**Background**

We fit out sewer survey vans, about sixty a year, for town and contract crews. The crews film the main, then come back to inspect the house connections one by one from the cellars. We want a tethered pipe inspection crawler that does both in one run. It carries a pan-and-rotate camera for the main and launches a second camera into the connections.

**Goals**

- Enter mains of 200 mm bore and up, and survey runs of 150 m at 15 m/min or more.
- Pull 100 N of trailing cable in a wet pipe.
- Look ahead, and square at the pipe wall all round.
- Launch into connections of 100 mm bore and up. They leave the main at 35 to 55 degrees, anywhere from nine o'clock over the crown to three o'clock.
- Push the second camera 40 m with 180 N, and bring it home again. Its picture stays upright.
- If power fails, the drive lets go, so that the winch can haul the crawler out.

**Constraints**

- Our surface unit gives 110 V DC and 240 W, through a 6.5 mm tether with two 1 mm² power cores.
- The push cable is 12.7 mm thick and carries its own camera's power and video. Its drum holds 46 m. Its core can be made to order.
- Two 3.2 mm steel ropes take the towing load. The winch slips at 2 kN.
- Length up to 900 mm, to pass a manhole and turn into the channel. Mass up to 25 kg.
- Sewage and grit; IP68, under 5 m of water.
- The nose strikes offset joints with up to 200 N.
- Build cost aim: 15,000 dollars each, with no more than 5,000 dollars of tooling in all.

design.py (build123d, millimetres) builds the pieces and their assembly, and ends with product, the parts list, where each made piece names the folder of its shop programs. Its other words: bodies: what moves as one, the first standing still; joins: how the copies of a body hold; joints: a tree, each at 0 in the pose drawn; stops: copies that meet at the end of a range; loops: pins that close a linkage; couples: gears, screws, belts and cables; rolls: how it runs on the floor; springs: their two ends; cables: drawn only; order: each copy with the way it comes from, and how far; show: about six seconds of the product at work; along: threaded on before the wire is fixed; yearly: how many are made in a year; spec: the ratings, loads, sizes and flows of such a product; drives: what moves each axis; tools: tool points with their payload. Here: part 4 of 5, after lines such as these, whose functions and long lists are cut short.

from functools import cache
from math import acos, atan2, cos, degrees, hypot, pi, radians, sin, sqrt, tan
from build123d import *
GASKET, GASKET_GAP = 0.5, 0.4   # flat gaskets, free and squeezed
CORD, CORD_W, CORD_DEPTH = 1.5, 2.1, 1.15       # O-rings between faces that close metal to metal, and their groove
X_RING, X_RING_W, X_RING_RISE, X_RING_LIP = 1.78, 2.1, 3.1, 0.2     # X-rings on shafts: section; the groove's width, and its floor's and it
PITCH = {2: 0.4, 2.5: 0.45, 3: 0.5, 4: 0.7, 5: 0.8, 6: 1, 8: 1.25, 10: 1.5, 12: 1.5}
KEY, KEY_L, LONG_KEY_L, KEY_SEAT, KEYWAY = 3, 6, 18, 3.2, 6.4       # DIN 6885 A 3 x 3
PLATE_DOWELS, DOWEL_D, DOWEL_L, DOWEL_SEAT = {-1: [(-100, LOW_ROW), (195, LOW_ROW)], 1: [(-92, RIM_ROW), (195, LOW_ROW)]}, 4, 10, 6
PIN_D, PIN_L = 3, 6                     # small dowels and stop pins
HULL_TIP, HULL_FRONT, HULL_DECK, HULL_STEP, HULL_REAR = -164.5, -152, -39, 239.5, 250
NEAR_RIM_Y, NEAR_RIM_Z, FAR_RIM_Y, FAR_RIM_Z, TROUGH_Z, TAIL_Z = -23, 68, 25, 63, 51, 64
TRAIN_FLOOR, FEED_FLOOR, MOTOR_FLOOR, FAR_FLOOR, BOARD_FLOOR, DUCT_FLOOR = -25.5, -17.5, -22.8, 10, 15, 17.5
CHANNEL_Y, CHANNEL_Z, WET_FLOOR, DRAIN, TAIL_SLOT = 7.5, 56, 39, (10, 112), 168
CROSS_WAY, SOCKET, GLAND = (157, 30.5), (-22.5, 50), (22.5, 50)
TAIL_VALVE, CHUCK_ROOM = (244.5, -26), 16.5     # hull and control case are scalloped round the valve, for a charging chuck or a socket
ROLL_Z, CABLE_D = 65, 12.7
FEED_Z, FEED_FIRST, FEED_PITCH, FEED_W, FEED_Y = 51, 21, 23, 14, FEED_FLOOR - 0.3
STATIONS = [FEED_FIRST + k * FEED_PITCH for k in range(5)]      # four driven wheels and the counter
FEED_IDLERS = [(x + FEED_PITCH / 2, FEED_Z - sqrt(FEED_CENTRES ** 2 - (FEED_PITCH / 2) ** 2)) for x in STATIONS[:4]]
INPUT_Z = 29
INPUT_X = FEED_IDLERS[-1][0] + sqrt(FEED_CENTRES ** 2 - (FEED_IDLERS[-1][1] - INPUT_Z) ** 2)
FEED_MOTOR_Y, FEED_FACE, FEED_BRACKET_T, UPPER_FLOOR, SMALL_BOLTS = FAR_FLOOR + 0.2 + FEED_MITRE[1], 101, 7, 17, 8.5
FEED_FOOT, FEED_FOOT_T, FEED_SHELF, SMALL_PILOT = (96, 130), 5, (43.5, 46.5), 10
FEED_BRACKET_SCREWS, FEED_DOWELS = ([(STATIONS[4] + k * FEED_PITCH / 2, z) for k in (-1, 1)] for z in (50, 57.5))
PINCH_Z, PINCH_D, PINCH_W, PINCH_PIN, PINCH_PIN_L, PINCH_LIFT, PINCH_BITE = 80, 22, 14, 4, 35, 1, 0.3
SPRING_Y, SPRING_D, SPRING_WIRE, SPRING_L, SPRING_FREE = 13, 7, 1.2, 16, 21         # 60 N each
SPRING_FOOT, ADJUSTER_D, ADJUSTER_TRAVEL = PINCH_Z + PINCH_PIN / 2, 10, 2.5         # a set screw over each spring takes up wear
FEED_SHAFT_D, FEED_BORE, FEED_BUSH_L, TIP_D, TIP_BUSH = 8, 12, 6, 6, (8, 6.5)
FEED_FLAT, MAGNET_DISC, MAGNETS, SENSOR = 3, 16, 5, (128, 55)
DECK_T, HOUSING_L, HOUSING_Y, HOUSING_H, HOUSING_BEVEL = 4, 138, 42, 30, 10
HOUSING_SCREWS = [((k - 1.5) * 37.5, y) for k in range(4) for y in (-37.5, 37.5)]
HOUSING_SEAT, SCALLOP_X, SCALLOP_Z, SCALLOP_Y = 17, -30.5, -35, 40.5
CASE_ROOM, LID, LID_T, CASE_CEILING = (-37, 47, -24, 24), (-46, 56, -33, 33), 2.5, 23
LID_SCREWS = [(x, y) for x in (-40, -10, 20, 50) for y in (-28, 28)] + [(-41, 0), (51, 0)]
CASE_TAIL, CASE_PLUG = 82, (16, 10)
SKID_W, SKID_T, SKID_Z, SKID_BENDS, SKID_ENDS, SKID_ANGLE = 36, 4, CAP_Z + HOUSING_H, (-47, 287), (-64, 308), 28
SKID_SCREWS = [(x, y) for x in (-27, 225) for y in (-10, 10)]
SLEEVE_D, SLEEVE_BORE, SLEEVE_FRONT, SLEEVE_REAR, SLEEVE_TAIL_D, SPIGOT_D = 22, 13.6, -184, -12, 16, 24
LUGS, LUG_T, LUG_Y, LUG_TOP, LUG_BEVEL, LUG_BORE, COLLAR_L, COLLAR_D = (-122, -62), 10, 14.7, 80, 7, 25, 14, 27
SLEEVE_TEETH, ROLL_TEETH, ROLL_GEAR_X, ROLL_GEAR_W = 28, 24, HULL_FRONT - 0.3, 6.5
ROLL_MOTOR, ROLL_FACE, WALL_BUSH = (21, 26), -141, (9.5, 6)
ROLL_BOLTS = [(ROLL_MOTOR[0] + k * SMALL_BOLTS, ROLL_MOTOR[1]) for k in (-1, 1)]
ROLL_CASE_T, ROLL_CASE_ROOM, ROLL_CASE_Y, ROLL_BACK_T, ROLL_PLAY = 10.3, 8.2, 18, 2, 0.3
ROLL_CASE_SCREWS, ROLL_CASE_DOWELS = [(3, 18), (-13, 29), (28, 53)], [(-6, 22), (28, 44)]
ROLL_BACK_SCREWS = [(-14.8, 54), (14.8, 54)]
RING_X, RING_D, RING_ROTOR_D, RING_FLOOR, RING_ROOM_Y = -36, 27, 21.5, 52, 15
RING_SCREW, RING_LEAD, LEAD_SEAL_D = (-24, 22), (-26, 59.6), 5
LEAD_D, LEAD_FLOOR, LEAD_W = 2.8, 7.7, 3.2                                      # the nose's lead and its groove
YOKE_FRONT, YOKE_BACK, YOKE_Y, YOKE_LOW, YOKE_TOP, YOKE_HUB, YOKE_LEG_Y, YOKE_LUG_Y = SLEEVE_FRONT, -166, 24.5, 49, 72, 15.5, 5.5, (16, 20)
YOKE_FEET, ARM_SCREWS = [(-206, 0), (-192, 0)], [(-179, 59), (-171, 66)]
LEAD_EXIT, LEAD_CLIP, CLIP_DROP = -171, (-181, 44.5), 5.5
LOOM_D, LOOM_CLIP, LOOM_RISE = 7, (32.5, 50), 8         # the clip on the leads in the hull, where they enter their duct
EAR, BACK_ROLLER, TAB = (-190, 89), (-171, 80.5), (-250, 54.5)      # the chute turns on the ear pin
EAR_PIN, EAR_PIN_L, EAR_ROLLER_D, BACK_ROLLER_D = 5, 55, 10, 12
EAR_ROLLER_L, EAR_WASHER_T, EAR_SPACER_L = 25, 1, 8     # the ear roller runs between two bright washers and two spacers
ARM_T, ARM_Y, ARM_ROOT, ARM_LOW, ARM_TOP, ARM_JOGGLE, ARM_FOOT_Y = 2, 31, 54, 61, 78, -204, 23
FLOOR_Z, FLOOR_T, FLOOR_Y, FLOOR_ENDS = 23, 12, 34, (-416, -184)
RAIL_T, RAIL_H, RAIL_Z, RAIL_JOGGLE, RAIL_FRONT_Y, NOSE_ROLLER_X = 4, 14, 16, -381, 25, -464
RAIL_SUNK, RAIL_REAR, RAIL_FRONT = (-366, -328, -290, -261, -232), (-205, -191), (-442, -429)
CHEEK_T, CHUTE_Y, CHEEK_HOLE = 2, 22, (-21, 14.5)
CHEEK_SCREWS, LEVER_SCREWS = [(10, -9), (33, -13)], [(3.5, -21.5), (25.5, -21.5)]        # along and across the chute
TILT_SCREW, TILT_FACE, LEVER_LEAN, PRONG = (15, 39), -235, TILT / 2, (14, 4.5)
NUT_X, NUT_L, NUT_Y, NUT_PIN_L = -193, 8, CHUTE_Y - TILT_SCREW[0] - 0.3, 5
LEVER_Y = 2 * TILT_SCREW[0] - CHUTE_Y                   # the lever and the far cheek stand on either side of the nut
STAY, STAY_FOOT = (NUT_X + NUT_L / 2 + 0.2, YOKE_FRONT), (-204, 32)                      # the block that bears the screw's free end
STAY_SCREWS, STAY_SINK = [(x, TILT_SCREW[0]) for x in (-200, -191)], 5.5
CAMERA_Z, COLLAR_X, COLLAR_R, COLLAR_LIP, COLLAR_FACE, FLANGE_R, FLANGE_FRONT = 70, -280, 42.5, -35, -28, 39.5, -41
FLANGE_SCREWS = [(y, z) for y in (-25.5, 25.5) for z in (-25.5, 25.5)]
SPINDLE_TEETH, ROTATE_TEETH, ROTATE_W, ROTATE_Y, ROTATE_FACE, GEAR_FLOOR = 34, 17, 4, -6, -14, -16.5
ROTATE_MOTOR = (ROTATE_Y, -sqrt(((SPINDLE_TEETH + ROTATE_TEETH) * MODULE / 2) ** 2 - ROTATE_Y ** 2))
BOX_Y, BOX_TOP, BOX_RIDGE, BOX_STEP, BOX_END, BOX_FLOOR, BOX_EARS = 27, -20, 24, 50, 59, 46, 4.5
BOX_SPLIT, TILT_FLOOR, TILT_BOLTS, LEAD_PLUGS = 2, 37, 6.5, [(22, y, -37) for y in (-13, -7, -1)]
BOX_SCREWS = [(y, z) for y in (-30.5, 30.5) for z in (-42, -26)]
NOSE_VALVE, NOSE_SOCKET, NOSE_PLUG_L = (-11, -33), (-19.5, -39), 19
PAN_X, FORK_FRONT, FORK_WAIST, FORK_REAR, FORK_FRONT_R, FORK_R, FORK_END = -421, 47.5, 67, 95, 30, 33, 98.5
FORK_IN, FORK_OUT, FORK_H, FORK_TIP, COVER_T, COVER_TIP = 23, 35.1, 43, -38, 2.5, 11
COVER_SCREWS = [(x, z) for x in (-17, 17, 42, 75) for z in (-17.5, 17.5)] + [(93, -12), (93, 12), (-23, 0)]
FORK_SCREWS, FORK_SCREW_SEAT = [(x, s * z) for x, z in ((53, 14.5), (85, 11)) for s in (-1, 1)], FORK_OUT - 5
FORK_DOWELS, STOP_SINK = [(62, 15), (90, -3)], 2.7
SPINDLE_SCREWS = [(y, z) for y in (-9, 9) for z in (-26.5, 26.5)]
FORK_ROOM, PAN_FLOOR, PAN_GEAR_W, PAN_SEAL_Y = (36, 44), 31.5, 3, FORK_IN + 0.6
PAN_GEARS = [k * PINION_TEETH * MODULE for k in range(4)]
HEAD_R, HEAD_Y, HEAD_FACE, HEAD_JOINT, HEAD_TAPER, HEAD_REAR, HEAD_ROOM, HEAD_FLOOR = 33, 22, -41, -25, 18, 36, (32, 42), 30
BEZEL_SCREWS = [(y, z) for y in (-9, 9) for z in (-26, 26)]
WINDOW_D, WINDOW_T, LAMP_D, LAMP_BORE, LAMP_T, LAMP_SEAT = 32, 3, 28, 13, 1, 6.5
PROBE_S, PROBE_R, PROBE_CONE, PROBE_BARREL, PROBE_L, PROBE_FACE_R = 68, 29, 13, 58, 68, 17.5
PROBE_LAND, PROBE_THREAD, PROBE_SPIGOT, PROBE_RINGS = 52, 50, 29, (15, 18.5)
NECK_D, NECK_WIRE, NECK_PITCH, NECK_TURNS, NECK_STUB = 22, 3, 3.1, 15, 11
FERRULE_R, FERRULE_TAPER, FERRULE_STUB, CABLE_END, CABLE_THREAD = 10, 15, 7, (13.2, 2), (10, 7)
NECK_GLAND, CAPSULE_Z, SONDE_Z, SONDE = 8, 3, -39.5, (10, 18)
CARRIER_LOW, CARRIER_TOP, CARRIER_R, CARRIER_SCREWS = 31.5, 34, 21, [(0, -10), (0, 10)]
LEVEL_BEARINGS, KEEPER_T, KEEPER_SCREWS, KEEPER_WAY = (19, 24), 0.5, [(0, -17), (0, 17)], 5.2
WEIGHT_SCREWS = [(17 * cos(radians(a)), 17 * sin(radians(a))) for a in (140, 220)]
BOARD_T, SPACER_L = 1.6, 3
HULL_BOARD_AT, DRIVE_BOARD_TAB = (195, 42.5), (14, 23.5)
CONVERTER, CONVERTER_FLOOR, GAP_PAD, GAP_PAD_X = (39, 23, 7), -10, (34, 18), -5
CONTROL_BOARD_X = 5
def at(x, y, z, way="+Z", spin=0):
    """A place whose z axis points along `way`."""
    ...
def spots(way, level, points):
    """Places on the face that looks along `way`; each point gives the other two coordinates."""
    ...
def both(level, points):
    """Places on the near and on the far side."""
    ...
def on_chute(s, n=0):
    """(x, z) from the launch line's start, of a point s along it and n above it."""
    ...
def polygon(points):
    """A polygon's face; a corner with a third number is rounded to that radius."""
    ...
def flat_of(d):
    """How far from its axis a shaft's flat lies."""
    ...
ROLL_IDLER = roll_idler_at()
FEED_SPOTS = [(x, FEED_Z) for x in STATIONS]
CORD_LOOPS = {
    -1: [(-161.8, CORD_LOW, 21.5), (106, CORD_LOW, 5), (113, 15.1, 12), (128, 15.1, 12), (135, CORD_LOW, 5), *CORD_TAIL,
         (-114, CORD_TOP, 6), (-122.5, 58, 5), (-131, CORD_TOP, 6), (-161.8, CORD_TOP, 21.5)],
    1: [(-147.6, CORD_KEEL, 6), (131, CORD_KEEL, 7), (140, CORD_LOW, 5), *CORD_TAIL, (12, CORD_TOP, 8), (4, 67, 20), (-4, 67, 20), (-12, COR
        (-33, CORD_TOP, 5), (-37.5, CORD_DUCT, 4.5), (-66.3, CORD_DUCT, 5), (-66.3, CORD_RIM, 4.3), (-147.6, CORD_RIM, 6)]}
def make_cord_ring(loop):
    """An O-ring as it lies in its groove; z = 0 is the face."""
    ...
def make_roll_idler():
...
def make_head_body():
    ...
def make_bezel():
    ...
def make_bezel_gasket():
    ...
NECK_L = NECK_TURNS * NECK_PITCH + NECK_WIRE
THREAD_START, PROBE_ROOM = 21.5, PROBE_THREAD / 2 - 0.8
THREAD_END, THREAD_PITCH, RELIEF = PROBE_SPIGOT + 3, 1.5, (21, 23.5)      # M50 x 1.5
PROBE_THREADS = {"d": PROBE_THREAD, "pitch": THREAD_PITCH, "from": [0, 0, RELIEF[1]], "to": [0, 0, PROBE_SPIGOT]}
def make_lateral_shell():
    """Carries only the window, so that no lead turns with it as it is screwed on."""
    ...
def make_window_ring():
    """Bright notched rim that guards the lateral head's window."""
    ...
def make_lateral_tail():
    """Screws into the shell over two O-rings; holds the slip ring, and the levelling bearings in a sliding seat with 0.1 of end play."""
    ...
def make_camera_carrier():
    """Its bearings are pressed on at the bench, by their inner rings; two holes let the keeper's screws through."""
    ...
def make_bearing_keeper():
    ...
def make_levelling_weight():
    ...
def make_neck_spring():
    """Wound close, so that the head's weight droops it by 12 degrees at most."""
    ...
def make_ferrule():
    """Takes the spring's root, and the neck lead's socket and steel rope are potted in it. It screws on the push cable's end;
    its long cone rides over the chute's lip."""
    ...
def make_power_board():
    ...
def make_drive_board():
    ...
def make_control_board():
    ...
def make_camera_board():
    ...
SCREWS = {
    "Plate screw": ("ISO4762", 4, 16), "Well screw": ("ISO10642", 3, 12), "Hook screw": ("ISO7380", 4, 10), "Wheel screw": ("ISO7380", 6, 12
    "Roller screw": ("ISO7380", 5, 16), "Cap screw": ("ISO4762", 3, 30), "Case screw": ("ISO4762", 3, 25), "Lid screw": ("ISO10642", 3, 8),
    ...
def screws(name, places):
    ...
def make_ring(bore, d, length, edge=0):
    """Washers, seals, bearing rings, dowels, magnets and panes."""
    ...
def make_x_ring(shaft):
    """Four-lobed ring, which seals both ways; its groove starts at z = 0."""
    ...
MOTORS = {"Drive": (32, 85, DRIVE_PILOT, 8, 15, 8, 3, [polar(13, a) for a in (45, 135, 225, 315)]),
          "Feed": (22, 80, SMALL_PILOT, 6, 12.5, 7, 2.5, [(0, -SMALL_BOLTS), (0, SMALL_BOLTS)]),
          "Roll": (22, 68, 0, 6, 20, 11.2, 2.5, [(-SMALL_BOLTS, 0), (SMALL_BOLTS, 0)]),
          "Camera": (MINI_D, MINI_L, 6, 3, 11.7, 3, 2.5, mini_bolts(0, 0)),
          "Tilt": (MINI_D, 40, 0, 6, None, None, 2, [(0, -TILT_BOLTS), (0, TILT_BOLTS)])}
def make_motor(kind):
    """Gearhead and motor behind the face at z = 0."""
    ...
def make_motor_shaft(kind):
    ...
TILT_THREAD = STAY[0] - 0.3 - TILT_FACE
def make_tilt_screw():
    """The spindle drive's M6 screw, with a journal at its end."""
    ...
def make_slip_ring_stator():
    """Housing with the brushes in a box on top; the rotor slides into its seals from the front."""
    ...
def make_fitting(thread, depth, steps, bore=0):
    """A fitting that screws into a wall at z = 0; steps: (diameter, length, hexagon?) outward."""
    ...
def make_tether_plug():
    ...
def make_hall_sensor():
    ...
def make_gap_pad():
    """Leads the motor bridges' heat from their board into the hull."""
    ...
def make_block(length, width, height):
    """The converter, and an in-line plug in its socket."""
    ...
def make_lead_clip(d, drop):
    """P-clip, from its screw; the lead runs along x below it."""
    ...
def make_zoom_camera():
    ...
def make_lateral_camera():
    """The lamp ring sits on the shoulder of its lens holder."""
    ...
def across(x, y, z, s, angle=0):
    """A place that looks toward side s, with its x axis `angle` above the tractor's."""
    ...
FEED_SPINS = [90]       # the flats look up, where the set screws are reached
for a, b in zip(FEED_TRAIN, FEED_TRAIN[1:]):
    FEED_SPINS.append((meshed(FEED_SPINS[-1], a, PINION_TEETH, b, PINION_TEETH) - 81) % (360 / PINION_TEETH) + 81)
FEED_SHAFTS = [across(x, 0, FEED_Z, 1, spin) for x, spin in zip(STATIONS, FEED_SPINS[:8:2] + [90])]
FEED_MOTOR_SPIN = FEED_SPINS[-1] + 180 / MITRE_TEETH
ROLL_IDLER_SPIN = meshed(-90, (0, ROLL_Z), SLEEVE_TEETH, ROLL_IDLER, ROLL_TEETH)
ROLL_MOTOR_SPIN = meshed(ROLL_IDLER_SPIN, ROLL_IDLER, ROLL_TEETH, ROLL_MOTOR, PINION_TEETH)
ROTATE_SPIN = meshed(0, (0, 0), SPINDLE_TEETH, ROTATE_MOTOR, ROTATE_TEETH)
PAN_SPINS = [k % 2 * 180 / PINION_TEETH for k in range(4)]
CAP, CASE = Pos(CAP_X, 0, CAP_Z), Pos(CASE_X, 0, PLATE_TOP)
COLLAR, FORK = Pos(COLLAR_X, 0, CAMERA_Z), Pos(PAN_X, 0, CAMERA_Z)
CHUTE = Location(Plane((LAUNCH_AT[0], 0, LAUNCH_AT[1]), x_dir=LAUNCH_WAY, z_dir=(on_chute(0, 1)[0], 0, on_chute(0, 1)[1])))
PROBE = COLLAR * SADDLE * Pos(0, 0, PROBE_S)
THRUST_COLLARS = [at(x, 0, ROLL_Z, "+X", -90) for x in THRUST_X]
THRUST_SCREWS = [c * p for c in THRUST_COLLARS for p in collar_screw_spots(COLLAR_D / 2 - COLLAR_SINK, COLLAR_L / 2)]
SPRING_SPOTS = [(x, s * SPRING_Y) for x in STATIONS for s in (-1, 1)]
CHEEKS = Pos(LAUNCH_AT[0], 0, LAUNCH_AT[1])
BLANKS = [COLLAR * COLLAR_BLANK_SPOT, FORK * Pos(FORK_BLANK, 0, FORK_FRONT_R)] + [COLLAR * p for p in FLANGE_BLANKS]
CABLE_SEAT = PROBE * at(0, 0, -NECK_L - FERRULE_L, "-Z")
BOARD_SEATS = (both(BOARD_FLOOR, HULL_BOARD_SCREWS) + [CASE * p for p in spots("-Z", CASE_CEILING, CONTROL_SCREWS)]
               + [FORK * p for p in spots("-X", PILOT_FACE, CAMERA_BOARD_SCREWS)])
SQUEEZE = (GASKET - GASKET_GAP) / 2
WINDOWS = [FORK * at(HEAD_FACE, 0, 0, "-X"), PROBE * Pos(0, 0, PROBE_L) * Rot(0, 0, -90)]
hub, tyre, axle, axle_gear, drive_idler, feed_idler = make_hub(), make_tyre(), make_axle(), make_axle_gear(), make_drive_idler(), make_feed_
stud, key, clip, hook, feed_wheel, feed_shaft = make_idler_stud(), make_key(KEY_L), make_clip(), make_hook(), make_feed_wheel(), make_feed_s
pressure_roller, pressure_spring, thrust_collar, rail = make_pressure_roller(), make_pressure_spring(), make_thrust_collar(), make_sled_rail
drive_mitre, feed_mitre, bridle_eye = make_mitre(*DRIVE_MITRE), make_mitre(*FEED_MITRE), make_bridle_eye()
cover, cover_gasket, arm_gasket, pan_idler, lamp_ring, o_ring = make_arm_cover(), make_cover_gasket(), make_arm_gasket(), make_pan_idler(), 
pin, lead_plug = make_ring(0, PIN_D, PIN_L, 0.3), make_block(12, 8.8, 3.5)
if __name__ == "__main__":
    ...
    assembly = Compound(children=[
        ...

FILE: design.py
        across(LOOM_CLIP[0], UPPER_FLOOR, LOOM_CLIP[1], 1) * make_lead_clip(LOOM_D, LOOM_RISE),  # Loom clip-1
        # Cable feed
        *[p * feed_shaft for p in FEED_SHAFTS[:4]],  # Feed shaft
        FEED_SHAFTS[4] * make_counter_shaft(),  # Counter shaft-1
        *[FEED_SHAFTS[4] * p * Pos(0, 0, -2.4) * make_ring(0, 3, 2, 0.2) for p in MAGNET_SEATS],  # Magnet
        *[p * feed_wheel for p in FEED_SHAFTS],  # Feed wheel
        *screws("Wheel set screw", [p * at(flat_of(8) + 4, 0, 0, "+X") for p in FEED_SHAFTS]),  # Wheel set screw
        *[p * make_x_ring(FEED_SHAFT_D) for p in spots("+Y", FEED_FLOOR + FEED_BUSH_L, FEED_SPOTS)],  # Feed seal
        *[p * make_feed_bush() for p in spots("+Y", FEED_FLOOR, FEED_SPOTS)],  # Feed bush
        *[p * make_tip_bush() for p in spots("+Y", CHANNEL_Y, FEED_SPOTS)],  # Tip bush
        *[across(x, FEED_Y, z, -1, spin) * feed_idler for (x, z), spin in zip(FEED_IDLERS, FEED_SPINS[1::2])],  # Feed idler
        *[p * make_idler_bush() for p in spots("-Y", FEED_Y, FEED_IDLERS) + spots("-X", ROLL_GEAR_X, [ROLL_IDLER])],  # Idler bush
        across(INPUT_X, 0, INPUT_Z, 1, FEED_SPINS[-1]) * make_input_shaft(),  # Input shaft-1
        at(INPUT_X, FEED_MOTOR_Y, INPUT_Z, "+X", FEED_MOTOR_SPIN) * feed_mitre,  # Feed mitre-1
        across(INPUT_X, FEED_MOTOR_Y, INPUT_Z, 1, FEED_SPINS[-1]) * feed_mitre,  # Feed mitre-2
        at(FEED_FACE, FEED_MOTOR_Y, INPUT_Z, "+X") * make_motor("Feed"),  # Feed motor-1
        at(FEED_FACE, FEED_MOTOR_Y, INPUT_Z, "+X", FEED_MOTOR_SPIN) * make_motor_shaft("Feed"),  # Feed motor shaft-1
        Pos() * make_feed_bracket(),  # Feed bracket-1
        at(FEED_FACE + FEED_BRACKET_T, FEED_MOTOR_Y, INPUT_Z, "-X") * make_ring(6.04, SMALL_PILOT, 6, 0.3),  # Needle bearing-1
        *screws("Feed motor screw", spots("+X", FEED_FACE + FEED_BRACKET_T - 3, [(FEED_MOTOR_Y, INPUT_Z + k * SMALL_BOLTS) for k in (-1, 1)])),  # Feed motor screw
        *screws("Feed bracket screw", spots("+Y", UPPER_FLOOR + FEED_FOOT_T, FEED_BRACKET_SCREWS)),  # Feed bracket screw
        across(SENSOR[0], FEED_FLOOR, SENSOR[1], -1) * make_hall_sensor(),  # Hall sensor-1
        *screws("Sensor screw", spots("-Y", FEED_FLOOR - 4, [SENSOR])),  # Sensor screw
        *[across(x, 0, PINCH_Z, 1) * pressure_roller for x in STATIONS],  # Pressure roller
        *[across(x, -PINCH_W / 2, PINCH_Z, 1) * make_pinch_bush() for x in STATIONS],  # Pinch bush
        *[across(x, -PINCH_PIN_L / 2, PINCH_Z, 1) * make_ring(0, PINCH_PIN, PINCH_PIN_L, 0.4) for x in STATIONS],  # Roller pin
        *[p * pressure_spring for p in spots("+Z", SPRING_FOOT, SPRING_SPOTS)],  # Pressure spring
        *screws("Adjuster", spots("+Z", SPRING_FOOT + SPRING_L + SCREWS["Adjuster"][2], SPRING_SPOTS)),  # Adjuster
        # Upper housings and skid
        CAP * Pos(0, 0, -DECK_T) * make_deck(),  # Deck-1
        CAP * make_feed_cap(),  # Feed cap-1
        *screws("Cap screw", [CAP * p for p in spots("+Z", HOUSING_SEAT, HOUSING_SCREWS)]),  # Cap screw
        CASE * make_control_case(),  # Control case-1
        *screws("Case screw", [CASE * p for p in spots("+Z", HOUSING_SEAT, HOUSING_SCREWS)]),  # Case screw
        CASE * Pos(0, 0, 0.1) * make_case_lid(),  # Case lid-1
        CASE * Pos(0, 0, 0.1 + LID_T - SQUEEZE) * make_lid_gasket(),  # Lid gasket-1
        *screws("Lid screw", [CASE * p for p in spots("-Z", 0.1, LID_SCREWS)]),  # Lid screw
        Pos(0, 0, SKID_Z) * make_top_skid(),  # Top skid-1
        *[Pos(x, y, SKID_Z - DECK_T) * make_skid_spacer() for x, y in SKID_SCREWS[2:]],  # Skid spacer
        *screws("Front skid screw", spots("+Z", SKID_Z + SKID_T, SKID_SCREWS[:2])),  # Front skid screw
        *screws("Rear skid screw", spots("+Z", SKID_Z + SKID_T, SKID_SCREWS[2:])),  # Rear skid screw
        # Boards and fittings
        across(HULL_BOARD_AT[0], -BOARD_FLOOR - SPACER_L, HULL_BOARD_AT[1], -1) * make_power_board(),  # Power board-1
        across(HULL_BOARD_AT[0], CONVERTER_FLOOR, HULL_BOARD_AT[1], -1) * make_block(*CONVERTER),  # Converter-1
        across(HULL_BOARD_AT[0], BOARD_FLOOR + SPACER_L, HULL_BOARD_AT[1], 1) * make_drive_board(),  # Drive board-1
        across(HULL_BOARD_AT[0] + GAP_PAD_X, BOARD_FLOOR - 0.2, HULL_BOARD_AT[1], 1) * make_gap_pad(),  # Gap pad-1
        CASE * at(CONTROL_BOARD_X, 0, CASE_CEILING - SPACER_L, "-Z") * make_control_board(),  # Control board-1
        FORK * at(PILOT_FACE - SPACER_L, 0, 0, "-X") * make_camera_board(),  # Camera board-1
        *[p * make_ring(3.2, 5, SPACER_L) for p in BOARD_SEATS],  # Board spacer
        *screws("Board screw", [p * Pos(0, 0, SPACER_L + BOARD_T) for p in BOARD_SEATS]),  # Board screw

        at(HULL_REAR, *SOCKET, "+X") * make_fitting(12, 9, ((21, 6, False), (19.5, 17, False))),  # Tether socket-1
        at(HULL_REAR + 23, *SOCKET, "+X") * make_tether_plug(),  # Tether plug-1
        *[p * make_fitting(12, 8, ((19, 4, True), (16, 6, False)), 6.2) for p in (at(HULL_REAR, *GLAND, "+X"), CASE * at(CASE_TAIL, *CASE_PLUG, "+X"))],  # Gland
        Pos(*TAIL_VALVE, TAIL_Z) * make_fitting(5, 5, ((8, 6, True), (6.5, 3, False), (5, 8, False))),  # Tail valve-1
        # Roll
        at(0, 0, ROLL_Z, "+X", -90) * make_roll_sleeve(),  # Roll sleeve-1
        *[p * thrust_collar for p in THRUST_COLLARS],  # Thrust collar
        *screws("Collar screw", THRUST_SCREWS),  # Collar screw
        *[at(x, 0, ROLL_Z, "+X") * make_lug_bush() for x in LUGS],  # Lug bush
        at(RING_X, 0, ROLL_Z, "+X") * make_slip_ring_stator(),  # Slip ring stator-1
        at(RING_X, 0, ROLL_Z, "+X") * make_ring(SLEEVE_TAIL_D, RING_ROTOR_D, SLEEVE_REAR - RING_X, 0.5),  # Slip ring rotor-1
        across(RING_LEAD[0], RING_ROOM_Y, RING_LEAD[1], 1) * make_ring(LEAD_D, LEAD_SEAL_D + 0.4, DUCT_FLOOR - RING_ROOM_Y),  # Lead seal-1
        at(ROLL_FACE, *ROLL_MOTOR, "-X") * make_motor("Roll"),  # Roll motor-1
        at(ROLL_FACE, *ROLL_MOTOR, "-X", -ROLL_MOTOR_SPIN) * make_motor_shaft("Roll"),  # Roll motor shaft-1
        *screws("Roll motor screw", spots("-X", HULL_FRONT + 3, ROLL_BOLTS)),  # Roll motor screw
        *[p * make_x_ring(6) for p in (at(HULL_FRONT + WALL_BUSH[1], *ROLL_MOTOR, "+X"), at(TILT_FACE, *TILT_SCREW, "+X"))],  # Motor seal
        at(HULL_FRONT, *ROLL_MOTOR, "+X") * make_wall_bush(),  # Wall bush-1
        at(ROLL_GEAR_X - ROLL_GEAR_W, *ROLL_MOTOR, "+X", ROLL_MOTOR_SPIN) * make_roll_pinion(),  # Roll pinion-1
        at(ROLL_GEAR_X - ROLL_GEAR_W, *ROLL_IDLER, "+X", ROLL_IDLER_SPIN) * make_roll_idler(),  # Roll idler-1
        Pos() * make_roll_case(),  # Roll case-1
        at(HULL_FRONT - ROLL_CASE_ROOM, *ROLL_MOTOR, "-X") * make_pinion_bush(),  # Pinion bush-1
        *[p * pin for p in spots("-X", HULL_FRONT + PIN_L / 2, ROLL_CASE_DOWELS)],  # Roll case dowel
        *screws("Roll case screw", spots("-X", HULL_FRONT - ROLL_CASE_T, ROLL_CASE_SCREWS)),  # Roll case screw
        at(HULL_FRONT, 0, 0, "+X") * make_roll_back(),  # Roll back-1
        *screws("Roll back screw", spots("+X", HULL_FRONT + ROLL_BACK_T, ROLL_BACK_SCREWS)),  # Roll back screw
        # Nose frame and sled
        Pos() * make_yoke(),  # Yoke-1
        across(LEAD_CLIP[0], -YOKE_LEG_Y, LEAD_CLIP[1], -1) * make_lead_clip(LEAD_D, CLIP_DROP),  # Lead clip-1
        *screws("Lead clip screw", spots("-Y", -YOKE_LEG_Y - 0.8, [LEAD_CLIP]) + spots("+Y", UPPER_FLOOR + 0.8, [LOOM_CLIP])),  # Lead clip screw
        at(0, -YOKE_Y, 0, "-Y") * make_near_arm(),  # Near arm-1
        at(0, YOKE_Y + ARM_T, 0, "-Y") * make_far_arm(),  # Far arm-1
        *screws("Arm screw", both(YOKE_Y + ARM_T, ARM_SCREWS)),  # Arm screw
        *screws("Arm foot screw", spots("+X", COLLAR_X + ARM_T, [(s * ARM_FOOT_Y, ARM_FOOT_Z) for s in (-1, 1)])),  # Arm foot screw
        across(TAB[0], -ARM_Y, TAB[1], 1) * make_arm_tie(),  # Arm tie-1
        *screws("Tab screw", both(ARM_Y + ARM_T, [TAB])),  # Tab screw
        across(EAR[0], -EAR_PIN_L / 2, EAR[1], 1) * make_ring(0, EAR_PIN, EAR_PIN_L, 0.5),  # Ear pin-1
        across(EAR[0], -EAR_ROLLER_L / 2, EAR[1], 1) * make_ear_roller(),  # Ear roller-1
        *[p * make_ring(5.3, 10, EAR_WASHER_T) for p in both(EAR_ROLLER_L / 2 + 0.15, [EAR])],  # Ear washer
        *[p * make_ring(5.2, EAR_ROLLER_D, EAR_SPACER_L, 0.3) for p in both(EAR_ROLLER_L / 2 + EAR_WASHER_T + 0.3, [EAR])],  # Ear spacer
        across(BACK_ROLLER[0], 0.3 - YOKE_LUG_Y[0], BACK_ROLLER[1], 1) * make_back_roller(),  # Back roller-1
        across(BACK_ROLLER[0], -YOKE_LUG_Y[0], BACK_ROLLER[1], 1) * make_back_roller_bush(),  # Back roller bush-1
        *screws("Back roller screw", spots("-Y", -YOKE_LUG_Y[1], [BACK_ROLLER])),  # Back roller screw
        Pos() * make_sled_floor(),  # Sled floor-1
        *[across(0, s * FLOOR_Y, RAIL_Z, s) * rail for s in (-1, 1)],  # Sled rail
        *screws("Rail screw", both(FLOOR_Y + RAIL_T, [(x, RAIL_Z) for x in RAIL_SUNK])),  # Rail screw
        *screws("Rear rail screw", both(FLOOR_Y + RAIL_T, [(x, RAIL_Z) for x in RAIL_REAR])),  # Rear rail screw
        *screws("Front rail screw", both(RAIL_FRONT_Y + RAIL_T, [(x, RAIL_Z) for x in RAIL_FRONT])),  # Front rail screw
        Pos() * make_nose_bar(),  # Nose bar-1
        across(RAIL_FRONT[1], -RAIL_FRONT_Y, RAIL_Z, 1) * make_sled_tie(),  # Sled tie-1
        *screws("Sled screw", spots("-Z", FLOOR_Z - FLOOR_T + 4, SLED_COLLAR_SCREWS + YOKE_FEET)),  # Sled screw
        # Chute and tilt drive
        CHUTE * make_chute(),  # Chute-1
        CHEEKS * at(0, -CHUTE_Y, 0, "-Y") * make_near_cheek(),  # Near cheek-1
        CHEEKS * at(0, CHUTE_Y + CHEEK_T, 0, "-Y") * make_far_cheek(),  # Far cheek-1
        *screws("Cheek screw", [CHEEKS * p for p in both(CHUTE_Y + CHEEK_T, [on_chute(*q) for q in CHEEK_SCREWS])]),  # Cheek screw
        CHEEKS * at(0, LEVER_Y, 0, "-Y") * make_tilt_lever(),  # Tilt lever-1
        *screws("Lever screw", [CHEEKS * p for p in spots("-Y", LEVER_Y - CHEEK_T, [on_chute(*q) for q in LEVER_SCREWS])]),  # Lever screw
        Pos(NUT_X, *TILT_SCREW) * make_tilt_nut(),  # Tilt nut-1
        *[Pos(NUT_X, *TILT_SCREW) * p * make_ring(0, 4, NUT_PIN_L, 0.4) for p in both(NUT_Y + 0.3 + CHEEK_T - NUT_PIN_L, [(0, 0)])],  # Nut pin
        at(TILT_FACE, *TILT_SCREW, "+X") * make_motor("Tilt"),  # Tilt motor-1
        at(TILT_FACE, *TILT_SCREW, "+X") * make_tilt_screw(),  # Tilt screw-1
        Pos() * make_stay(),  # Stay-1
        *screws("Stay screw", spots("-Z", FLOOR_Z - FLOOR_T + STAY_SINK, STAY_SCREWS)),  # Stay screw
        at(STAY[0], *TILT_SCREW, "+X") * make_stay_bush(),  # Stay bush-1
        *screws("Tilt motor screw", [COLLAR * p for p in spots("+X", BOX_STEP, TILT_MOTOR_SCREWS)]),  # Tilt motor screw
        COLLAR * make_nose_box(),  # Nose box-1
        COLLAR * at(CORD_DEPTH, 0, 0, "+X") * make_cord_ring(BOX_LOOP),  # Box O-ring-1
        *screws("Box screw", [COLLAR * p for p in spots("+X", BOX_EARS, BOX_SCREWS)]),  # Box screw
        COLLAR * across((BOX_EARS + BOX_STEP) / 2, -BOX_Y, BOX_TOP - 7, -1) * make_rating_plate(),  # Rating plate-1
        COLLAR * at(BOX_END, *NOSE_VALVE, "+X") * make_fitting(5, 7, ((10, 6, True), (6, 3, False), (10, 9, True), (8, 4, False))),  # Nose valve-1
        COLLAR * at(BOX_END, *NOSE_SOCKET, "+X") * make_fitting(6, BOX_END - BOX_FLOOR, ((9, 3, True), (7, 6, False))),  # Nose socket-1
        COLLAR * at(BOX_END + 9, *NOSE_SOCKET, "+X") * make_ring(0, 8, NOSE_PLUG_L, 0.8),  # Nose plug-1
        *[COLLAR * across(x, y - 1.75, z, 1) * lead_plug for x, y, z in LEAD_PLUGS],  # Lead plug
        # Mainline camera: collar
        COLLAR * make_collar(),  # Collar-1
        COLLAR * at(FLANGE_BACK - SQUEEZE, 0, 0, "+X") * make_collar_gasket(),  # Collar gasket-1
        COLLAR * make_bearing_flange(),  # Bearing flange-1
        *screws("Flange screw", [COLLAR * p for p in spots("-X", FLANGE_FRONT + 2.6, FLANGE_SCREWS)]),  # Flange screw
        *screws("Rim screw", [COLLAR * p for p in RIM_SPOTS]),  # Rim screw
        *screws("Blanking screw", BLANKS),  # Blanking screw
        COLLAR * at(SPINDLE_SEAL_X, 0, 0, "+X") * make_x_ring(20),  # Spindle seal-1
        *[COLLAR * at(BEARING_X + 7 * k, 0, 0, "+X") * make_ring(24.3, 32, 7) for k in range(2)],  # Spindle bearing outer ring
        *[COLLAR * at(BEARING_X + 7 * k, 0, 0, "+X") * make_ring(20, 23.8, 7) for k in range(2)],  # Spindle bearing inner ring
        COLLAR * at(GEAR_FLOOR - 5, 0, 0, "+X") * make_rotate_gear(),  # Rotate gear-1
        COLLAR * at(GEAR_FLOOR - 5, *ROTATE_MOTOR, "+X", ROTATE_SPIN) * make_rotate_pinion(),  # Rotate pinion-1
        COLLAR * at(ROTATE_FACE, *ROTATE_MOTOR, "-X") * make_motor("Camera"),  # Rotate motor-1
        COLLAR * at(ROTATE_FACE, *ROTATE_MOTOR, "-X", -ROTATE_SPIN) * make_motor_shaft("Camera"),  # Rotate motor shaft-1
        *screws("Rotate motor screw", [COLLAR * p for p in spots("-X", GEAR_FLOOR, mini_bolts(*ROTATE_MOTOR))]),  # Rotate motor screw
        # Mainline camera: fork
        FORK * make_fork_spindle(),  # Fork spindle-1
        FORK * at(FORK_REAR - SQUEEZE, 0, 0, "+X") * make_spindle_gasket(),  # Spindle gasket-1
        FORK * make_fork_body(),  # Fork body-1
        *screws("Spindle screw", [FORK * p for p in spots("+X", SPINDLE_FACE, SPINDLE_SCREWS)]),  # Spindle screw
        FORK * make_gear_arm(),  # Gear arm-1
        FORK * make_wire_arm(),  # Wire arm-1
        *[FORK * at(0, y, 0, "-Y") * arm_gasket for y in (SQUEEZE - BODY_Y, FORK_IN + SQUEEZE)],  # Arm gasket
        *screws("Fork screw", [FORK * p for p in both(FORK_SCREW_SEAT, FORK_SCREWS)]),  # Fork screw
        *[FORK * p * pin for p in both(BODY_Y - PIN_L / 2, FORK_DOWELS)],  # Fork dowel
        *[FORK * p * Pos(0, 0, -STOP_SINK) * pin for p in (ROTATE_PIN, PAN_PIN)],  # Stop pin
        *[FORK * p * cover_gasket for p in both(FORK_OUT - SQUEEZE, [(0, 0)])],  # Cover gasket
        *[FORK * p * cover for p in both(FORK_OUT + GASKET_GAP, [(0, 0)])],  # Arm cover
        *screws("Cover screw", [FORK * p for p in both(FORK_OUT + GASKET_GAP + COVER_T, COVER_SCREWS)]),  # Cover screw
        FORK * across(PAN_GEARS[-1], -FORK_IN, 0, -1) * make_motor("Camera"),  # Pan motor-1
        FORK * across(PAN_GEARS[-1], -FORK_IN, 0, -1, PAN_SPINS[3]) * make_motor_shaft("Camera"),  # Pan motor shaft-1
        *screws("Pan motor screw", [FORK * p for p in spots("-Y", -PAN_FLOOR, mini_bolts(PAN_GEARS[-1], 0))]),  # Pan motor screw
        FORK * across(PAN_GEARS[-1], -PAN_FLOOR - 0.2, 0, -1, PAN_SPINS[3]) * make_pan_pinion(),  # Pan pinion-1
        *[FORK * across(PAN_GEARS[k], -PAN_FLOOR - 0.2, 0, -1, PAN_SPINS[k]) * pan_idler for k in (1, 2)],  # Pan idler
        *[FORK * across(PAN_GEARS[k], 8.3 - FORK_OUT, 0, -1) * make_ring(0, 4, 8, 0.4) for k in (1, 2)],  # Pan pin
        FORK * across(0, -PAN_FLOOR - 0.2, 0, -1) * make_pan_gear(),  # Pan gear-1
        *[FORK * p * make_x_ring(8) for p in both(PAN_SEAL_Y, [(0, 0)])],  # Pan seal
        *[FORK * p * make_ring(11, 16, 5) for p in both(PAN_FLOOR - 5, [(0, 0)])],  # Pan bearing outer ring
        *[FORK * p * make_ring(8, 10.6, 5) for p in both(PAN_FLOOR - 5, [(0, 0)])],  # Pan bearing inner ring
        # Mainline camera: head
        FORK * make_head_body(),  # Head body-1
        FORK * across(0, 0, 0, -1) * make_gear_trunnion(),  # Gear trunnion-1
        FORK * across(0, 0, 0, 1) * make_wire_trunnion(),  # Wire trunnion-1
        FORK * make_zoom_camera(),  # Zoom camera-1
        *screws("Zoom screw", [FORK * p for p in spots("+X", HEAD_REAR, ZOOM_SCREWS)]),  # Zoom screw
        FORK * at(HEAD_JOINT - GASKET + SQUEEZE, 0, 0, "+X") * make_bezel_gasket(),  # Bezel gasket-1
        FORK * make_bezel(),  # Bezel-1
        *screws("Bezel screw", [FORK * p for p in spots("-X", HEAD_JOINT - GASKET_GAP - 2, BEZEL_SCREWS)]),  # Bezel screw
        *[p * Pos(0, 0, -WINDOW_T) * make_ring(0, WINDOW_D, WINDOW_T, 0.3) for p in WINDOWS],  # Window
        *[p * Pos(0, 0, -LAMP_SEAT) * lamp_ring for p in WINDOWS],  # Lamp ring
        # Lateral head
        PROBE * make_lateral_shell(),  # Lateral shell-1
        PROBE * Pos(0, 0, PROBE_L) * make_window_ring(),  # Window ring-1
        PROBE * make_lateral_tail(),  # Lateral tail-1
        *[PROBE * Pos(0, 0, z) * o_ring for z in PROBE_RINGS],  # O-ring
        *[PROBE * Pos(0, 0, z) * make_ring(13.4, 19, 5) for z in LEVEL_BEARINGS],  # Level bearing outer ring
        *[PROBE * Pos(0, 0, z) * make_ring(10, 12.9, 5) for z in LEVEL_BEARINGS],  # Level bearing inner ring
        PROBE * Pos(0, 0, PROBE_SPIGOT) * make_bearing_keeper(),  # Bearing keeper-1
        *screws("Keeper screw", [PROBE * p for p in spots("+Z", PROBE_SPIGOT + KEEPER_T, KEEPER_SCREWS)]),  # Keeper screw
        PROBE * make_camera_carrier(),  # Camera carrier-1
        PROBE * Pos(0, 0, CARRIER_TOP) * make_levelling_weight(),  # Levelling weight-1
        PROBE * Pos(0, 0, CARRIER_TOP) * make_lateral_camera(),  # Lateral camera-1
        *screws("Carrier screw", [PROBE * p for p in spots("-Z", CARRIER_LOW, WEIGHT_SCREWS + CARRIER_SCREWS)]),  # Carrier screw
        PROBE * Pos(0, 0, CAPSULE_Z) * make_ring(5, 12.5, 13.5),  # Capsule stator-1
        PROBE * Pos(0, 0, 5) * make_ring(0, 4.9, 22),  # Capsule rotor-1
        PROBE * Pos(0, 0, SONDE_Z) * make_ring(4, *SONDE, 1),  # Beacon coil-1
        PROBE * at(0, 0, -NECK_STUB, "-Z") * make_fitting(8, NECK_GLAND, ((14, 4, True), (9, 3, False)), 4.1),  # Neck gland-1
        PROBE * Pos(0, 0, NECK_WIRE / 2 - NECK_L) * make_neck_spring(),  # Neck spring-1
        PROBE * Pos(0, 0, -NECK_L) * make_ferrule(),  # Ferrule-1
        CABLE_SEAT * make_fitting(*CABLE_THREAD, ((*CABLE_END, False),)),  # Cable end-1
    ])


# ======================================================================== Product
def named(piece, *numbers):
    return [f"{piece}-{k}" for k in numbers or (1,)]


def every(piece, count, first=1):
    return named(piece, *range(first, first + count))


def ones(*pieces):
    return [f"{piece}-1" for piece in pieces]


# The pieces that the shop makes, by material and finish
MADE = [
    ("brass C360", "brass", ["Hull", "Levelling weight"]),
    ("stainless steel 304", "stainless steel", ["Near side plate", "Far side plate", "Channel rail", "Hook", "Deck", "Top skid", "Near arm", "Far arm", "Sled rail",
                                                "Near cheek", "Far cheek", "Tilt lever", "Roll back", "Arm cover", "Case lid", "Rating plate", "Window ring",
                                                "Neck spring", "Pressure spring", "Yoke", "Lead guard", "Bearing keeper"]),
    ("stainless steel 303", "stainless steel", ["Hub", "Idler stud", "Feed wheel", "Counter shaft", "Pressure roller",
                                                "Skid spacer", "Guide roller", "Tail rod", "Tail spacer", "Roll pinion", "Arm tie", "Sled tie", "Nose bar",
                                                "Fork spindle", "Gear trunnion", "Wire trunnion", "Ferrule", "Back roller bush"]),
    ("stainless steel 304", "blackened steel", ["Roll sleeve"]),
    ("stainless steel 420", "stainless steel", ["Axle", "Feed shaft", "Roll idler"]),
    ("alloy steel 42CrMo4", "steel", ["Axle gear", "Driven gear", "Countershaft", "Clutch pinion", "Input shaft", "Feed idler", "Rotate pinion", "Pan pinion"]),
    ("phosphor bronze", "bronze", ["Axle bush", "Countershaft bush", "Drive idler", "Feed bush", "Idler bush", "Lug bush", "Roller bush", "Tilt nut", "Rotate gear",
                                   "Pan gear", "Pan idler", "Stay bush", "Pinch bush", "Drive bush", "Wall bush", "Pinion bush"]),
    ("aluminium 6061-T6", "black anodised", ["Feed cap", "Control case", "Thrust collar", "Stay", "Collar", "Bearing flange", "Nose box", "Fork body",
                                             "Gear arm", "Wire arm", "Head body", "Bezel", "Lateral shell", "Lateral tail"]),
    ("aluminium 6061-T6", "aluminium", ["Drive bracket", "Feed bracket", "Roll case", "Sled floor", "Camera carrier"]),
    ("acetal (POM)", "black plastic", ["Ear roller", "Back roller", "Chute", "Tip bush"]),
    ("rubber NR", "black rubber", ["Tyre"]),
    ("rubber NBR", "black rubber", ["Lid gasket", "Collar gasket", "Spindle gasket", "Arm gasket", "Cover gasket", "Bezel gasket"]),
    ("FR4", "green plastic", ["Power board", "Drive board", "Control board", "Camera board", "Lamp ring"])]


def bought(name, material=None, finish=None, grams=None, **more):
    return {k: v for k, v in dict(bought=name, material=material, finish=finish, grams=grams, **more).items() if v}


def male(d, start, end, pitch=None):
    return [{"male": True, "d": d, "pitch": pitch or PITCH[d], "from": [0, 0, start], "to": [0, 0, end]}]


def female(d, places, depth):
    return [{"male": False, "d": d, "pitch": PITCH[d], "from": list(p.position), "to": list((p * Pos(0, 0, -depth)).position)} for p in places]


def gearmotor(piece, kind, name, grams):
    bolt, bolts = MOTORS[kind][6:]
    return {f"{piece} motor": bought(name, "steel", "steel", grams, threads=female(bolt, spots("+Z", 0, bolts), 7)), f"{piece} motor shaft": bought(name, "steel", "steel")}


def seal(name):
    return bought(name, "rubber NBR", "black rubber")


def cord_ring(loop):
    return seal(f"O-ring {polygon(loop).outer_wire().length / pi - CORD:.0f} x {CORD}, NBR 70")


CLUTCH = "electromagnetic tooth clutch 36 V 6 W 5 N m, 34 mm"       # it passes 3.4 N m rated, 4.5 at the current limit
SLIP_RING = "separable sealed through-bore slip ring 16 x 27, 6 ways, 2 A, with flying lead"
CAPSULE = "capsule slip ring 12.5 mm, 3 ways, 1 A, drag under 0.5 N mm"
TILT_DRIVE = "DC motor 16 mm 12 V 5 W 14000 rpm with 66:1 gearhead, thrust bearing, encoder and M6 x 1 spindle"
TETHER, NOSE_LEAD = "six-pin sealed bulkhead connector M12, 250 V 5 A, with moulded plug", "six-pin sealed micro connector M6, 2 A, with rewireable plug"
pieces = {name: {"folder": name.lower().replace(" ", "_"), "material": material, "finish": finish} for material, finish, names in MADE for name in names}
pieces["Lateral shell"]["threads"] = [{"male": False, **PROBE_THREADS, "from": [0, 0, THREAD_START], "to": [0, 0, THREAD_END]}]
pieces["Lateral tail"]["threads"] = [{"male": True, **PROBE_THREADS}]
pieces |= {name: bought(f"{standard} M{d}x{length}", finish="stainless steel") for name, (standard, d, length) in SCREWS.items()}
for name in ("Cap screw", "Case screw", "Collar screw", "Adjuster"):      # black-oxided A2
    pieces[name] |= {"material": "stainless steel", "finish": "blackened steel"}
pieces |= {
    **gearmotor("Drive", "Drive", "four-pole brushless motor 30 mm 36 V 100 W 15500 rpm with 90:1 gearhead 32 mm and Hall sensors", 420),
    **gearmotor("Feed", "Feed", "brushless motor 22 mm 36 V 60 W 14000 rpm with 104:1 gearhead, hardened shaft and Hall sensors", 170),
    **gearmotor("Roll", "Roll", "brushless motor 22 mm 36 V 5 W 4200 rpm with 590:1 gearhead, stainless shaft and Hall sensors", 140),
    **gearmotor("Rotate", "Camera", "DC motor 16 mm 12 V 1.5 W 8500 rpm with 370:1 gearhead and encoder", 35),
    **gearmotor("Pan", "Camera", "DC motor 16 mm 12 V 1.5 W 8500 rpm with 370:1 gearhead and encoder", 35),
    "Tilt motor": bought(TILT_DRIVE, "steel", "steel", 45, threads=female(2, spots("+Z", 0, MOTORS["Tilt"][7]), 7)),
    "Tilt screw": bought(TILT_DRIVE, "stainless steel", "stainless steel", 9, threads=male(6, 6, TILT_THREAD)),
    "Clutch coil": bought(CLUTCH, "steel", "black paint", 55), "Clutch rotor": bought(CLUTCH, "steel", "steel", 34), "Clutch armature": bought(CLUTCH, "steel", "steel", 23),
    "Slip ring stator": bought(f"brush housing of a {SLIP_RING}", "aluminium", "black anodised", 22), "Slip ring rotor": bought(f"rotor of a {SLIP_RING}", "brass", "brass", 20),
    "Capsule stator": bought(CAPSULE, "ABS", "black plastic", 3), "Capsule rotor": bought(CAPSULE, "brass", "brass", 2),
    "Drive mitre": bought("mitre gear module 1.25, 20 teeth, hardened", "steel", "steel"), "Feed mitre": bought("mitre gear module 1, 20 teeth, hardened", "steel", "steel"),
    "Spindle bearing outer ring": bought("BEARING 6804"), "Spindle bearing inner ring": bought("BEARING 6804"),
    "Pan bearing outer ring": bought("BEARING 688"), "Pan bearing inner ring": bought("BEARING 688"),
    "Level bearing outer ring": bought("BEARING 6800"), "Level bearing inner ring": bought("BEARING 6800"),
    # Every shaft seal acts both ways: it keeps the charge in and the sewage out
    "Axle seal": seal("radial shaft seal 10 x 22 x 8, two lips back to back, each with a stainless spring, 1 bar"), "Motor seal": seal(f"X-ring 6.07 x {X_RING}"),
    "Feed seal": seal(f"X-ring 8.2 x {X_RING}"), "Pan seal": seal(f"X-ring 8.2 x {X_RING}"), "Spindle seal": seal(f"X-ring 20.35 x {X_RING}"), "O-ring": seal("ORING 49.3x1.5"),
    "Near O-ring": cord_ring(CORD_LOOPS[-1]), "Far O-ring": cord_ring(CORD_LOOPS[1]), "Box O-ring": cord_ring(BOX_LOOP),
    "Needle bearing": bought("drawn cup needle bearing HK 0606", "steel", "steel", 1.5),
    "Thrust washer": bought("nylon washer 10.5 x 28 x 2", "PA6", "white plastic"), "Wheel washer": bought("ISO7089 M6", finish="stainless steel"), "Clip": bought("DIN6799 8"),
    **{name: bought(f"parallel key DIN 6885 A 3 x 3 x {length}", "steel", "steel") for name, length in (("Key", KEY_L), ("Long key", LONG_KEY_L))},
    "Magnet": bought("MAGNET 3x2"), **{name: bought("ISO7089 M5", finish="stainless steel") for name in ("Tail washer", "Ear washer")},
    "Roller pin": bought(f"hardened and ground stainless dowel pin ISO 8734 C1, {PINCH_PIN} x {PINCH_PIN_L}", "stainless steel 420", "stainless steel"),
    "Ear pin": bought(f"ISO2338 {EAR_PIN}x{EAR_PIN_L}", finish="stainless steel"),
    "Plate dowel": bought(f"ISO2338 {DOWEL_D}x{DOWEL_L}", finish="stainless steel"),
    **{name: bought(f"ISO2338 {PIN_D}x{PIN_L}", finish="stainless steel") for name in ("Fork dowel", "Stop pin", "Bracket dowel", "Roll case dowel")},
    "Nut pin": bought(f"ISO2338 4x{NUT_PIN_L}", finish="stainless steel"), "Pan pin": bought("ISO2338 4x8"),
    "Board spacer": bought("spacer 3.2 x 5 x 3", "PA6", "white plastic"), "Ear spacer": bought(f"spacer 5.2 x {EAR_ROLLER_D} x {EAR_SPACER_L}", "PA6", "black plastic"),
    "Hall sensor": bought("potted Hall switch 12 V with lead", "PA6", "black plastic", 2),
    "Tether socket": bought(TETHER, "brass", "black plastic", 45, threads=male(12, 0, -9)), "Tether plug": bought(TETHER, "PVC", "#e8b040 plastic", 15),
    "Nose socket": bought(NOSE_LEAD, "stainless steel", "stainless steel", 5, threads=male(6, 0, BOX_FLOOR - BOX_END)), "Nose plug": bought(NOSE_LEAD, "PVC", "#e0a020 plastic", 3),
    "Gland": bought("low cable gland IP68, M12 x 1.5, for 6 mm cable", "brass", "black plastic", 14, threads=male(12, 0, -8)),
    "Tail valve": bought("purge valve M5 with cap", "brass", "brass", 6, threads=male(5, 0, -5)),
    "Nose valve": bought("purge and relief valve M5 with cap", "brass", "brass", 12, threads=male(5, 0, -7)),
    "Bridle eye": bought("swaged eye terminal for 3.2 mm rope", "stainless steel", "stainless steel"),
    "Window": bought("sapphire window 32 x 3", "glass", "clear", 10),
    "Zoom camera": bought("zoom block camera 10x, 12 V 3 W", "ABS", "black plastic", 75, threads=female(2.5, spots("+X", HEAD_FLOOR, ZOOM_SCREWS), 6)),
    "Lateral camera": bought("wide-angle camera module 12 V 1 W, with a lamp output", "ABS", "black plastic", 14, threads=female(2.5, spots("-Z", 0, CARRIER_SCREWS), 6.5)),
    "Neck gland": bought("potted cable penetrator M8 with O-ring, for a 4 mm lead with strain rope", "stainless steel", "stainless steel", 6, threads=male(8, 0, -NECK_GLAND)),
    "Lead seal": seal("sealing sleeve 2.6 x 5.4 x 2.5"),
    "Gap pad": bought("soft thermal gap pad 34 x 18 x 3.5, 3 W/m K", "silicone", "grey plastic"),
    "Converter": bought("potted DC-DC converter 43-154 V to 36 V, 240 W, with inlet fuse and flying leads", "PA6", "black plastic", 25),

    "Lead plug": bought("in-line plug and socket, 6 ways, 1.2 mm pitch, 2 A", "PA6", "white plastic", 1),
    "Lead clip": bought(f"P-clip for {LEAD_D} mm cable, M3", "PA6", "black plastic"), "Loom clip": bought(f"P-clip for {LOOM_D} mm cable, M3", "PA6", "black plastic"),
    "Cable end": bought("push cable termination M10 with three ring contacts and O-ring", "stainless steel", "stainless steel", threads=male(CABLE_THREAD[0], 0, -CABLE_THREAD[1])),
    "Beacon coil": bought("potted ferrite sonde 10 x 18 with driver, 512 Hz, 12 V 0.5 W", "PA6", "black plastic", 6)}

AXLE_NAMES, X, Y = ("front axle", "middle axle", "rear axle"), [1, 0, 0], [0, 1, 0]
TRUNNIONS = ones("Gear trunnion", "Wire trunnion")
HEAD = (ones("Head body", "Zoom camera", "Bezel gasket", "Bezel", "Window", "Lamp ring", "Pan gear") + TRUNNIONS + every("Zoom screw", 2)
        + every("Bezel screw", 4) + every("Pan bearing inner ring", 2) + ["Stop pin-2"])
bodies = {
    "tractor": ["Hull-1"],
    **{name: [f"Axle-{k + 1}"] + [c for piece in ("Hub", "Tyre", "Wheel washer", "Wheel screw") for c in every(piece, 2, 2 * k + 1)]
       + [f"{piece}-{k + 1}" for piece in ("Axle gear", "Key", "Clip")] + ones("Driven gear", "Long key") * (k == 1) for k, name in enumerate(AXLE_NAMES)},
    **{f"drive idler {k}": named("Drive idler", k) for k in range(1, 7)},
    # The clutch is drawn engaged; without current its armature and pinion run free on the countershaft
    "countershaft": ones("Countershaft", "Clutch rotor", "Clutch armature", "Clutch pinion") + ["Drive mitre-2"],
    "drive rotor": ones("Drive motor shaft", "Drive mitre"),
    **{f"feed wheel {k}": [f"{piece}-{k}" for piece in ("Feed shaft", "Feed wheel", "Wheel set screw")] for k in range(1, 5)},
    **{f"feed idler {k}": named("Feed idler", k) + named("Idler bush", k) for k in range(1, 5)},
    "counter wheel": ["Counter shaft-1", "Feed wheel-5", "Wheel set screw-5"] + every("Magnet", MAGNETS),
    "feed input": ["Input shaft-1", "Feed mitre-2"], "feed rotor": ones("Feed motor shaft", "Feed mitre"),
    **{f"roller pin {k}": named("Roller pin", k) for k in range(1, 6)},
    **{f"pressure roller {k}": named("Pressure roller", k) + named("Pinch bush", k) for k in range(1, 6)},
    **{f"guide roller {k}": named("Guide roller", k) for k in range(1, 5)},
    "roll idler": ["Roll idler-1", "Idler bush-5"], "roll rotor": ones("Roll motor shaft", "Roll pinion"),
    "nose": ones("Roll sleeve", "Slip ring rotor", "Yoke", "Near arm", "Far arm", "Arm tie", "Ear pin", "Back roller screw", "Back roller bush", "Stay", "Stay bush",
                 "Sled floor", "Nose bar", "Sled tie", "Lead clip", "Lead clip screw", "Blanking screw",
                 "Tilt motor", "Nose box", "Box O-ring", "Rating plate", "Nose valve", "Nose socket", "Nose plug", "Collar", "Collar gasket",
                 "Bearing flange", "Spindle seal", "Rotate motor") + ["Motor seal-2"] + every("Roller bush", 2, 3) + every("Roller screw", 2, 3) + every("Blanking screw", 6, 3)
    + [c for piece, count in (("Thrust collar", 2), ("Collar screw", 6), ("Stay screw", 2), ("Lead plug", 3), ("Tilt motor screw", 2), ("Arm screw", 4), ("Arm foot screw", 2), ("Tab screw", 2),
                              ("Ear washer", 2), ("Ear spacer", 2), ("Sled rail", 2), ("Rail screw", 10), ("Rear rail screw", 4), ("Front rail screw", 4), ("Sled screw", 4), ("Box screw", 4),
                              ("Flange screw", 4), ("Rim screw", 8), ("Spindle bearing outer ring", 2), ("Rotate motor screw", 2)) for c in every(piece, count)],
    "ear roller": ones("Ear roller"), "back roller": ones("Back roller"),
    "chute": ones("Chute", "Near cheek", "Far cheek", "Tilt lever") + every("Cheek screw", 4) + every("Lever screw", 2),
    "tilt nut": ones("Tilt nut") + every("Nut pin", 2), "tilt screw": ones("Tilt screw"),
    "lateral head": ones("Lateral shell", "Lateral tail", "Capsule stator", "Beacon coil", "Neck gland", "Neck spring", "Ferrule", "Cable end", "Window ring", "Bearing keeper")
    + ["Window-2"] + every("Keeper screw", 2) + every("O-ring", 2) + every("Level bearing outer ring", 2),
    "lateral camera": ones("Camera carrier", "Levelling weight", "Lateral camera", "Capsule rotor") + ["Lamp ring-2"] + every("Carrier screw", 4)
    + every("Level bearing inner ring", 2),
    "rotate rotor": ones("Rotate motor shaft", "Rotate pinion"),
    "fork": ones("Fork spindle", "Spindle gasket", "Fork body", "Gear arm", "Wire arm", "Pan motor", "Rotate gear", "Camera board", "Stop pin")
    + ["Blanking screw-2"] + every("Board spacer", 2, 13) + every("Board screw", 2, 13)
    + [c for piece, count in (("Spindle bearing inner ring", 2), ("Spindle screw", 4), ("Arm gasket", 2), ("Fork screw", 8), ("Fork dowel", 4), ("Cover gasket", 2), ("Arm cover", 2),
                              ("Cover screw", 22), ("Pan motor screw", 2), ("Pan pin", 2), ("Pan seal", 2), ("Pan bearing outer ring", 2)) for c in every(piece, count)],
    "pan idler 1": ["Pan idler-1"], "pan idler 2": ["Pan idler-2"], "pan rotor": ones("Pan motor shaft", "Pan pinion"), "camera head": HEAD}

PLATES, ARMS = ["Near side plate-1", "Far side plate-1"], ["Gear arm-1", "Wire arm-1"]
joins = [
    *[[f"{piece}-{k + 1}", PLATES[k % 2], "press"] for piece in ("Axle bush", "Axle seal") for k in range(6)],
    *[[f"Tyre-{k}", f"Hub-{k}", "glue"] for k in range(1, 7)],
    *[[f"Idler stud-{k}", PLATES[0] if k < 7 else "Hull-1", "press"] for k in range(1, 12)],
    *[[c, "Hull-1", "press"] for piece, count in (("Feed bush", 5), ("Tip bush", 5), ("Lug bush", 2), ("Wall bush", 1), ("Plate dowel", 4), ("Bracket dowel", 3), ("Roll case dowel", 2))
      for c in every(piece, count)],
    *[[c, "Drive bracket-1", "press"] for c in every("Bracket dowel", 2, 4) + ones("Drive bush")], ["Needle bearing-1", "Feed bracket-1", "press"],
    *[[f"Pinch bush-{k}", f"Pressure roller-{k}", "press"] for k in range(1, 6)],
    # The sleeve is pressed through the yoke, and TIG-welded to it round its front end and along both edges of its mouth
    ["Roll sleeve-1", "Yoke-1", "weld"],
    *[[f"Axle gear-{k}", f"Axle-{k}", "press"] for k in range(1, 4)],
    *[[f"Idler bush-{k}", idler, "press"] for k, idler in enumerate(every("Feed idler", 4) + ones("Roll idler"), 1)],
    *[[c, "Fork body-1", "press"] for c in every("Fork dowel", 4)], ["Stop pin-1", "Fork spindle-1", "press"], ["Stop pin-2", "Head body-1", "press"],
    *[[c, "Counter shaft-1", "glue"] for c in every("Magnet", MAGNETS)],
    *[[c, "Tail rod-1", "linked"] for c in every("Bridle eye", 2)],
    # Gears on a flat are kept from creeping along it by retaining compound
    *[[a, b, "glue"] for a, b in (("Drive mitre-1", "Drive motor shaft-1"), ("Drive mitre-2", "Countershaft-1"), ("Feed mitre-1", "Feed motor shaft-1"),
                                  ("Feed mitre-2", "Input shaft-1"), ("Roll pinion-1", "Roll motor shaft-1"), ("Rotate pinion-1", "Rotate motor shaft-1"),
                                  ("Pan pinion-1", "Pan motor shaft-1"), ("Pan gear-1", TRUNNIONS[0]), ("Clutch armature-1", "Clutch pinion-1"))],
    # Bonded with epoxy, which also seals the windows; the gap pad sticks by itself
    *[[a, b, "glue"] for a, b in (("Rating plate-1", "Nose box-1"), ("Window-1", "Bezel-1"), ("Lamp ring-1", "Bezel-1"), ("Window-2", "Lateral shell-1"),
                                  ("Window ring-1", "Lateral shell-1"), ("Lamp ring-2", "Lateral camera-1"), ("Capsule stator-1", "Lateral tail-1"),
                                  ("Capsule rotor-1", "Camera carrier-1"), ("Gap pad-1", "Hull-1"), ("Converter-1", "Hull-1"))],
    ["Slip ring rotor-1", "Roll sleeve-1", "glue"],     # it is slimmer than the sleeve, and goes in and out with the nose
    # Every screw is set with threadlocker, but only those that turn with the wheels are listed
    *[[f"Wheel screw-{k + 1}", f"Axle-{k // 2 + 1}", "glue"] for k in range(6)],
    # Screws that pass from the wet into a dry room are bedded in sealant
    *[[c, seat, "glue"] for piece, count, seat in (("Roll motor screw", 2, "Hull-1"), ("Zoom screw", 2, "Head body-1"), ("Tilt motor screw", 2, "Nose box-1"))
      for c in every(piece, count)],
    # The neck spring sits lightly on its spigots; what keeps it there under a pull is the steel rope in the neck lead
    *[["Neck spring-1", c, "press"] for c in ones("Lateral tail", "Ferrule")],
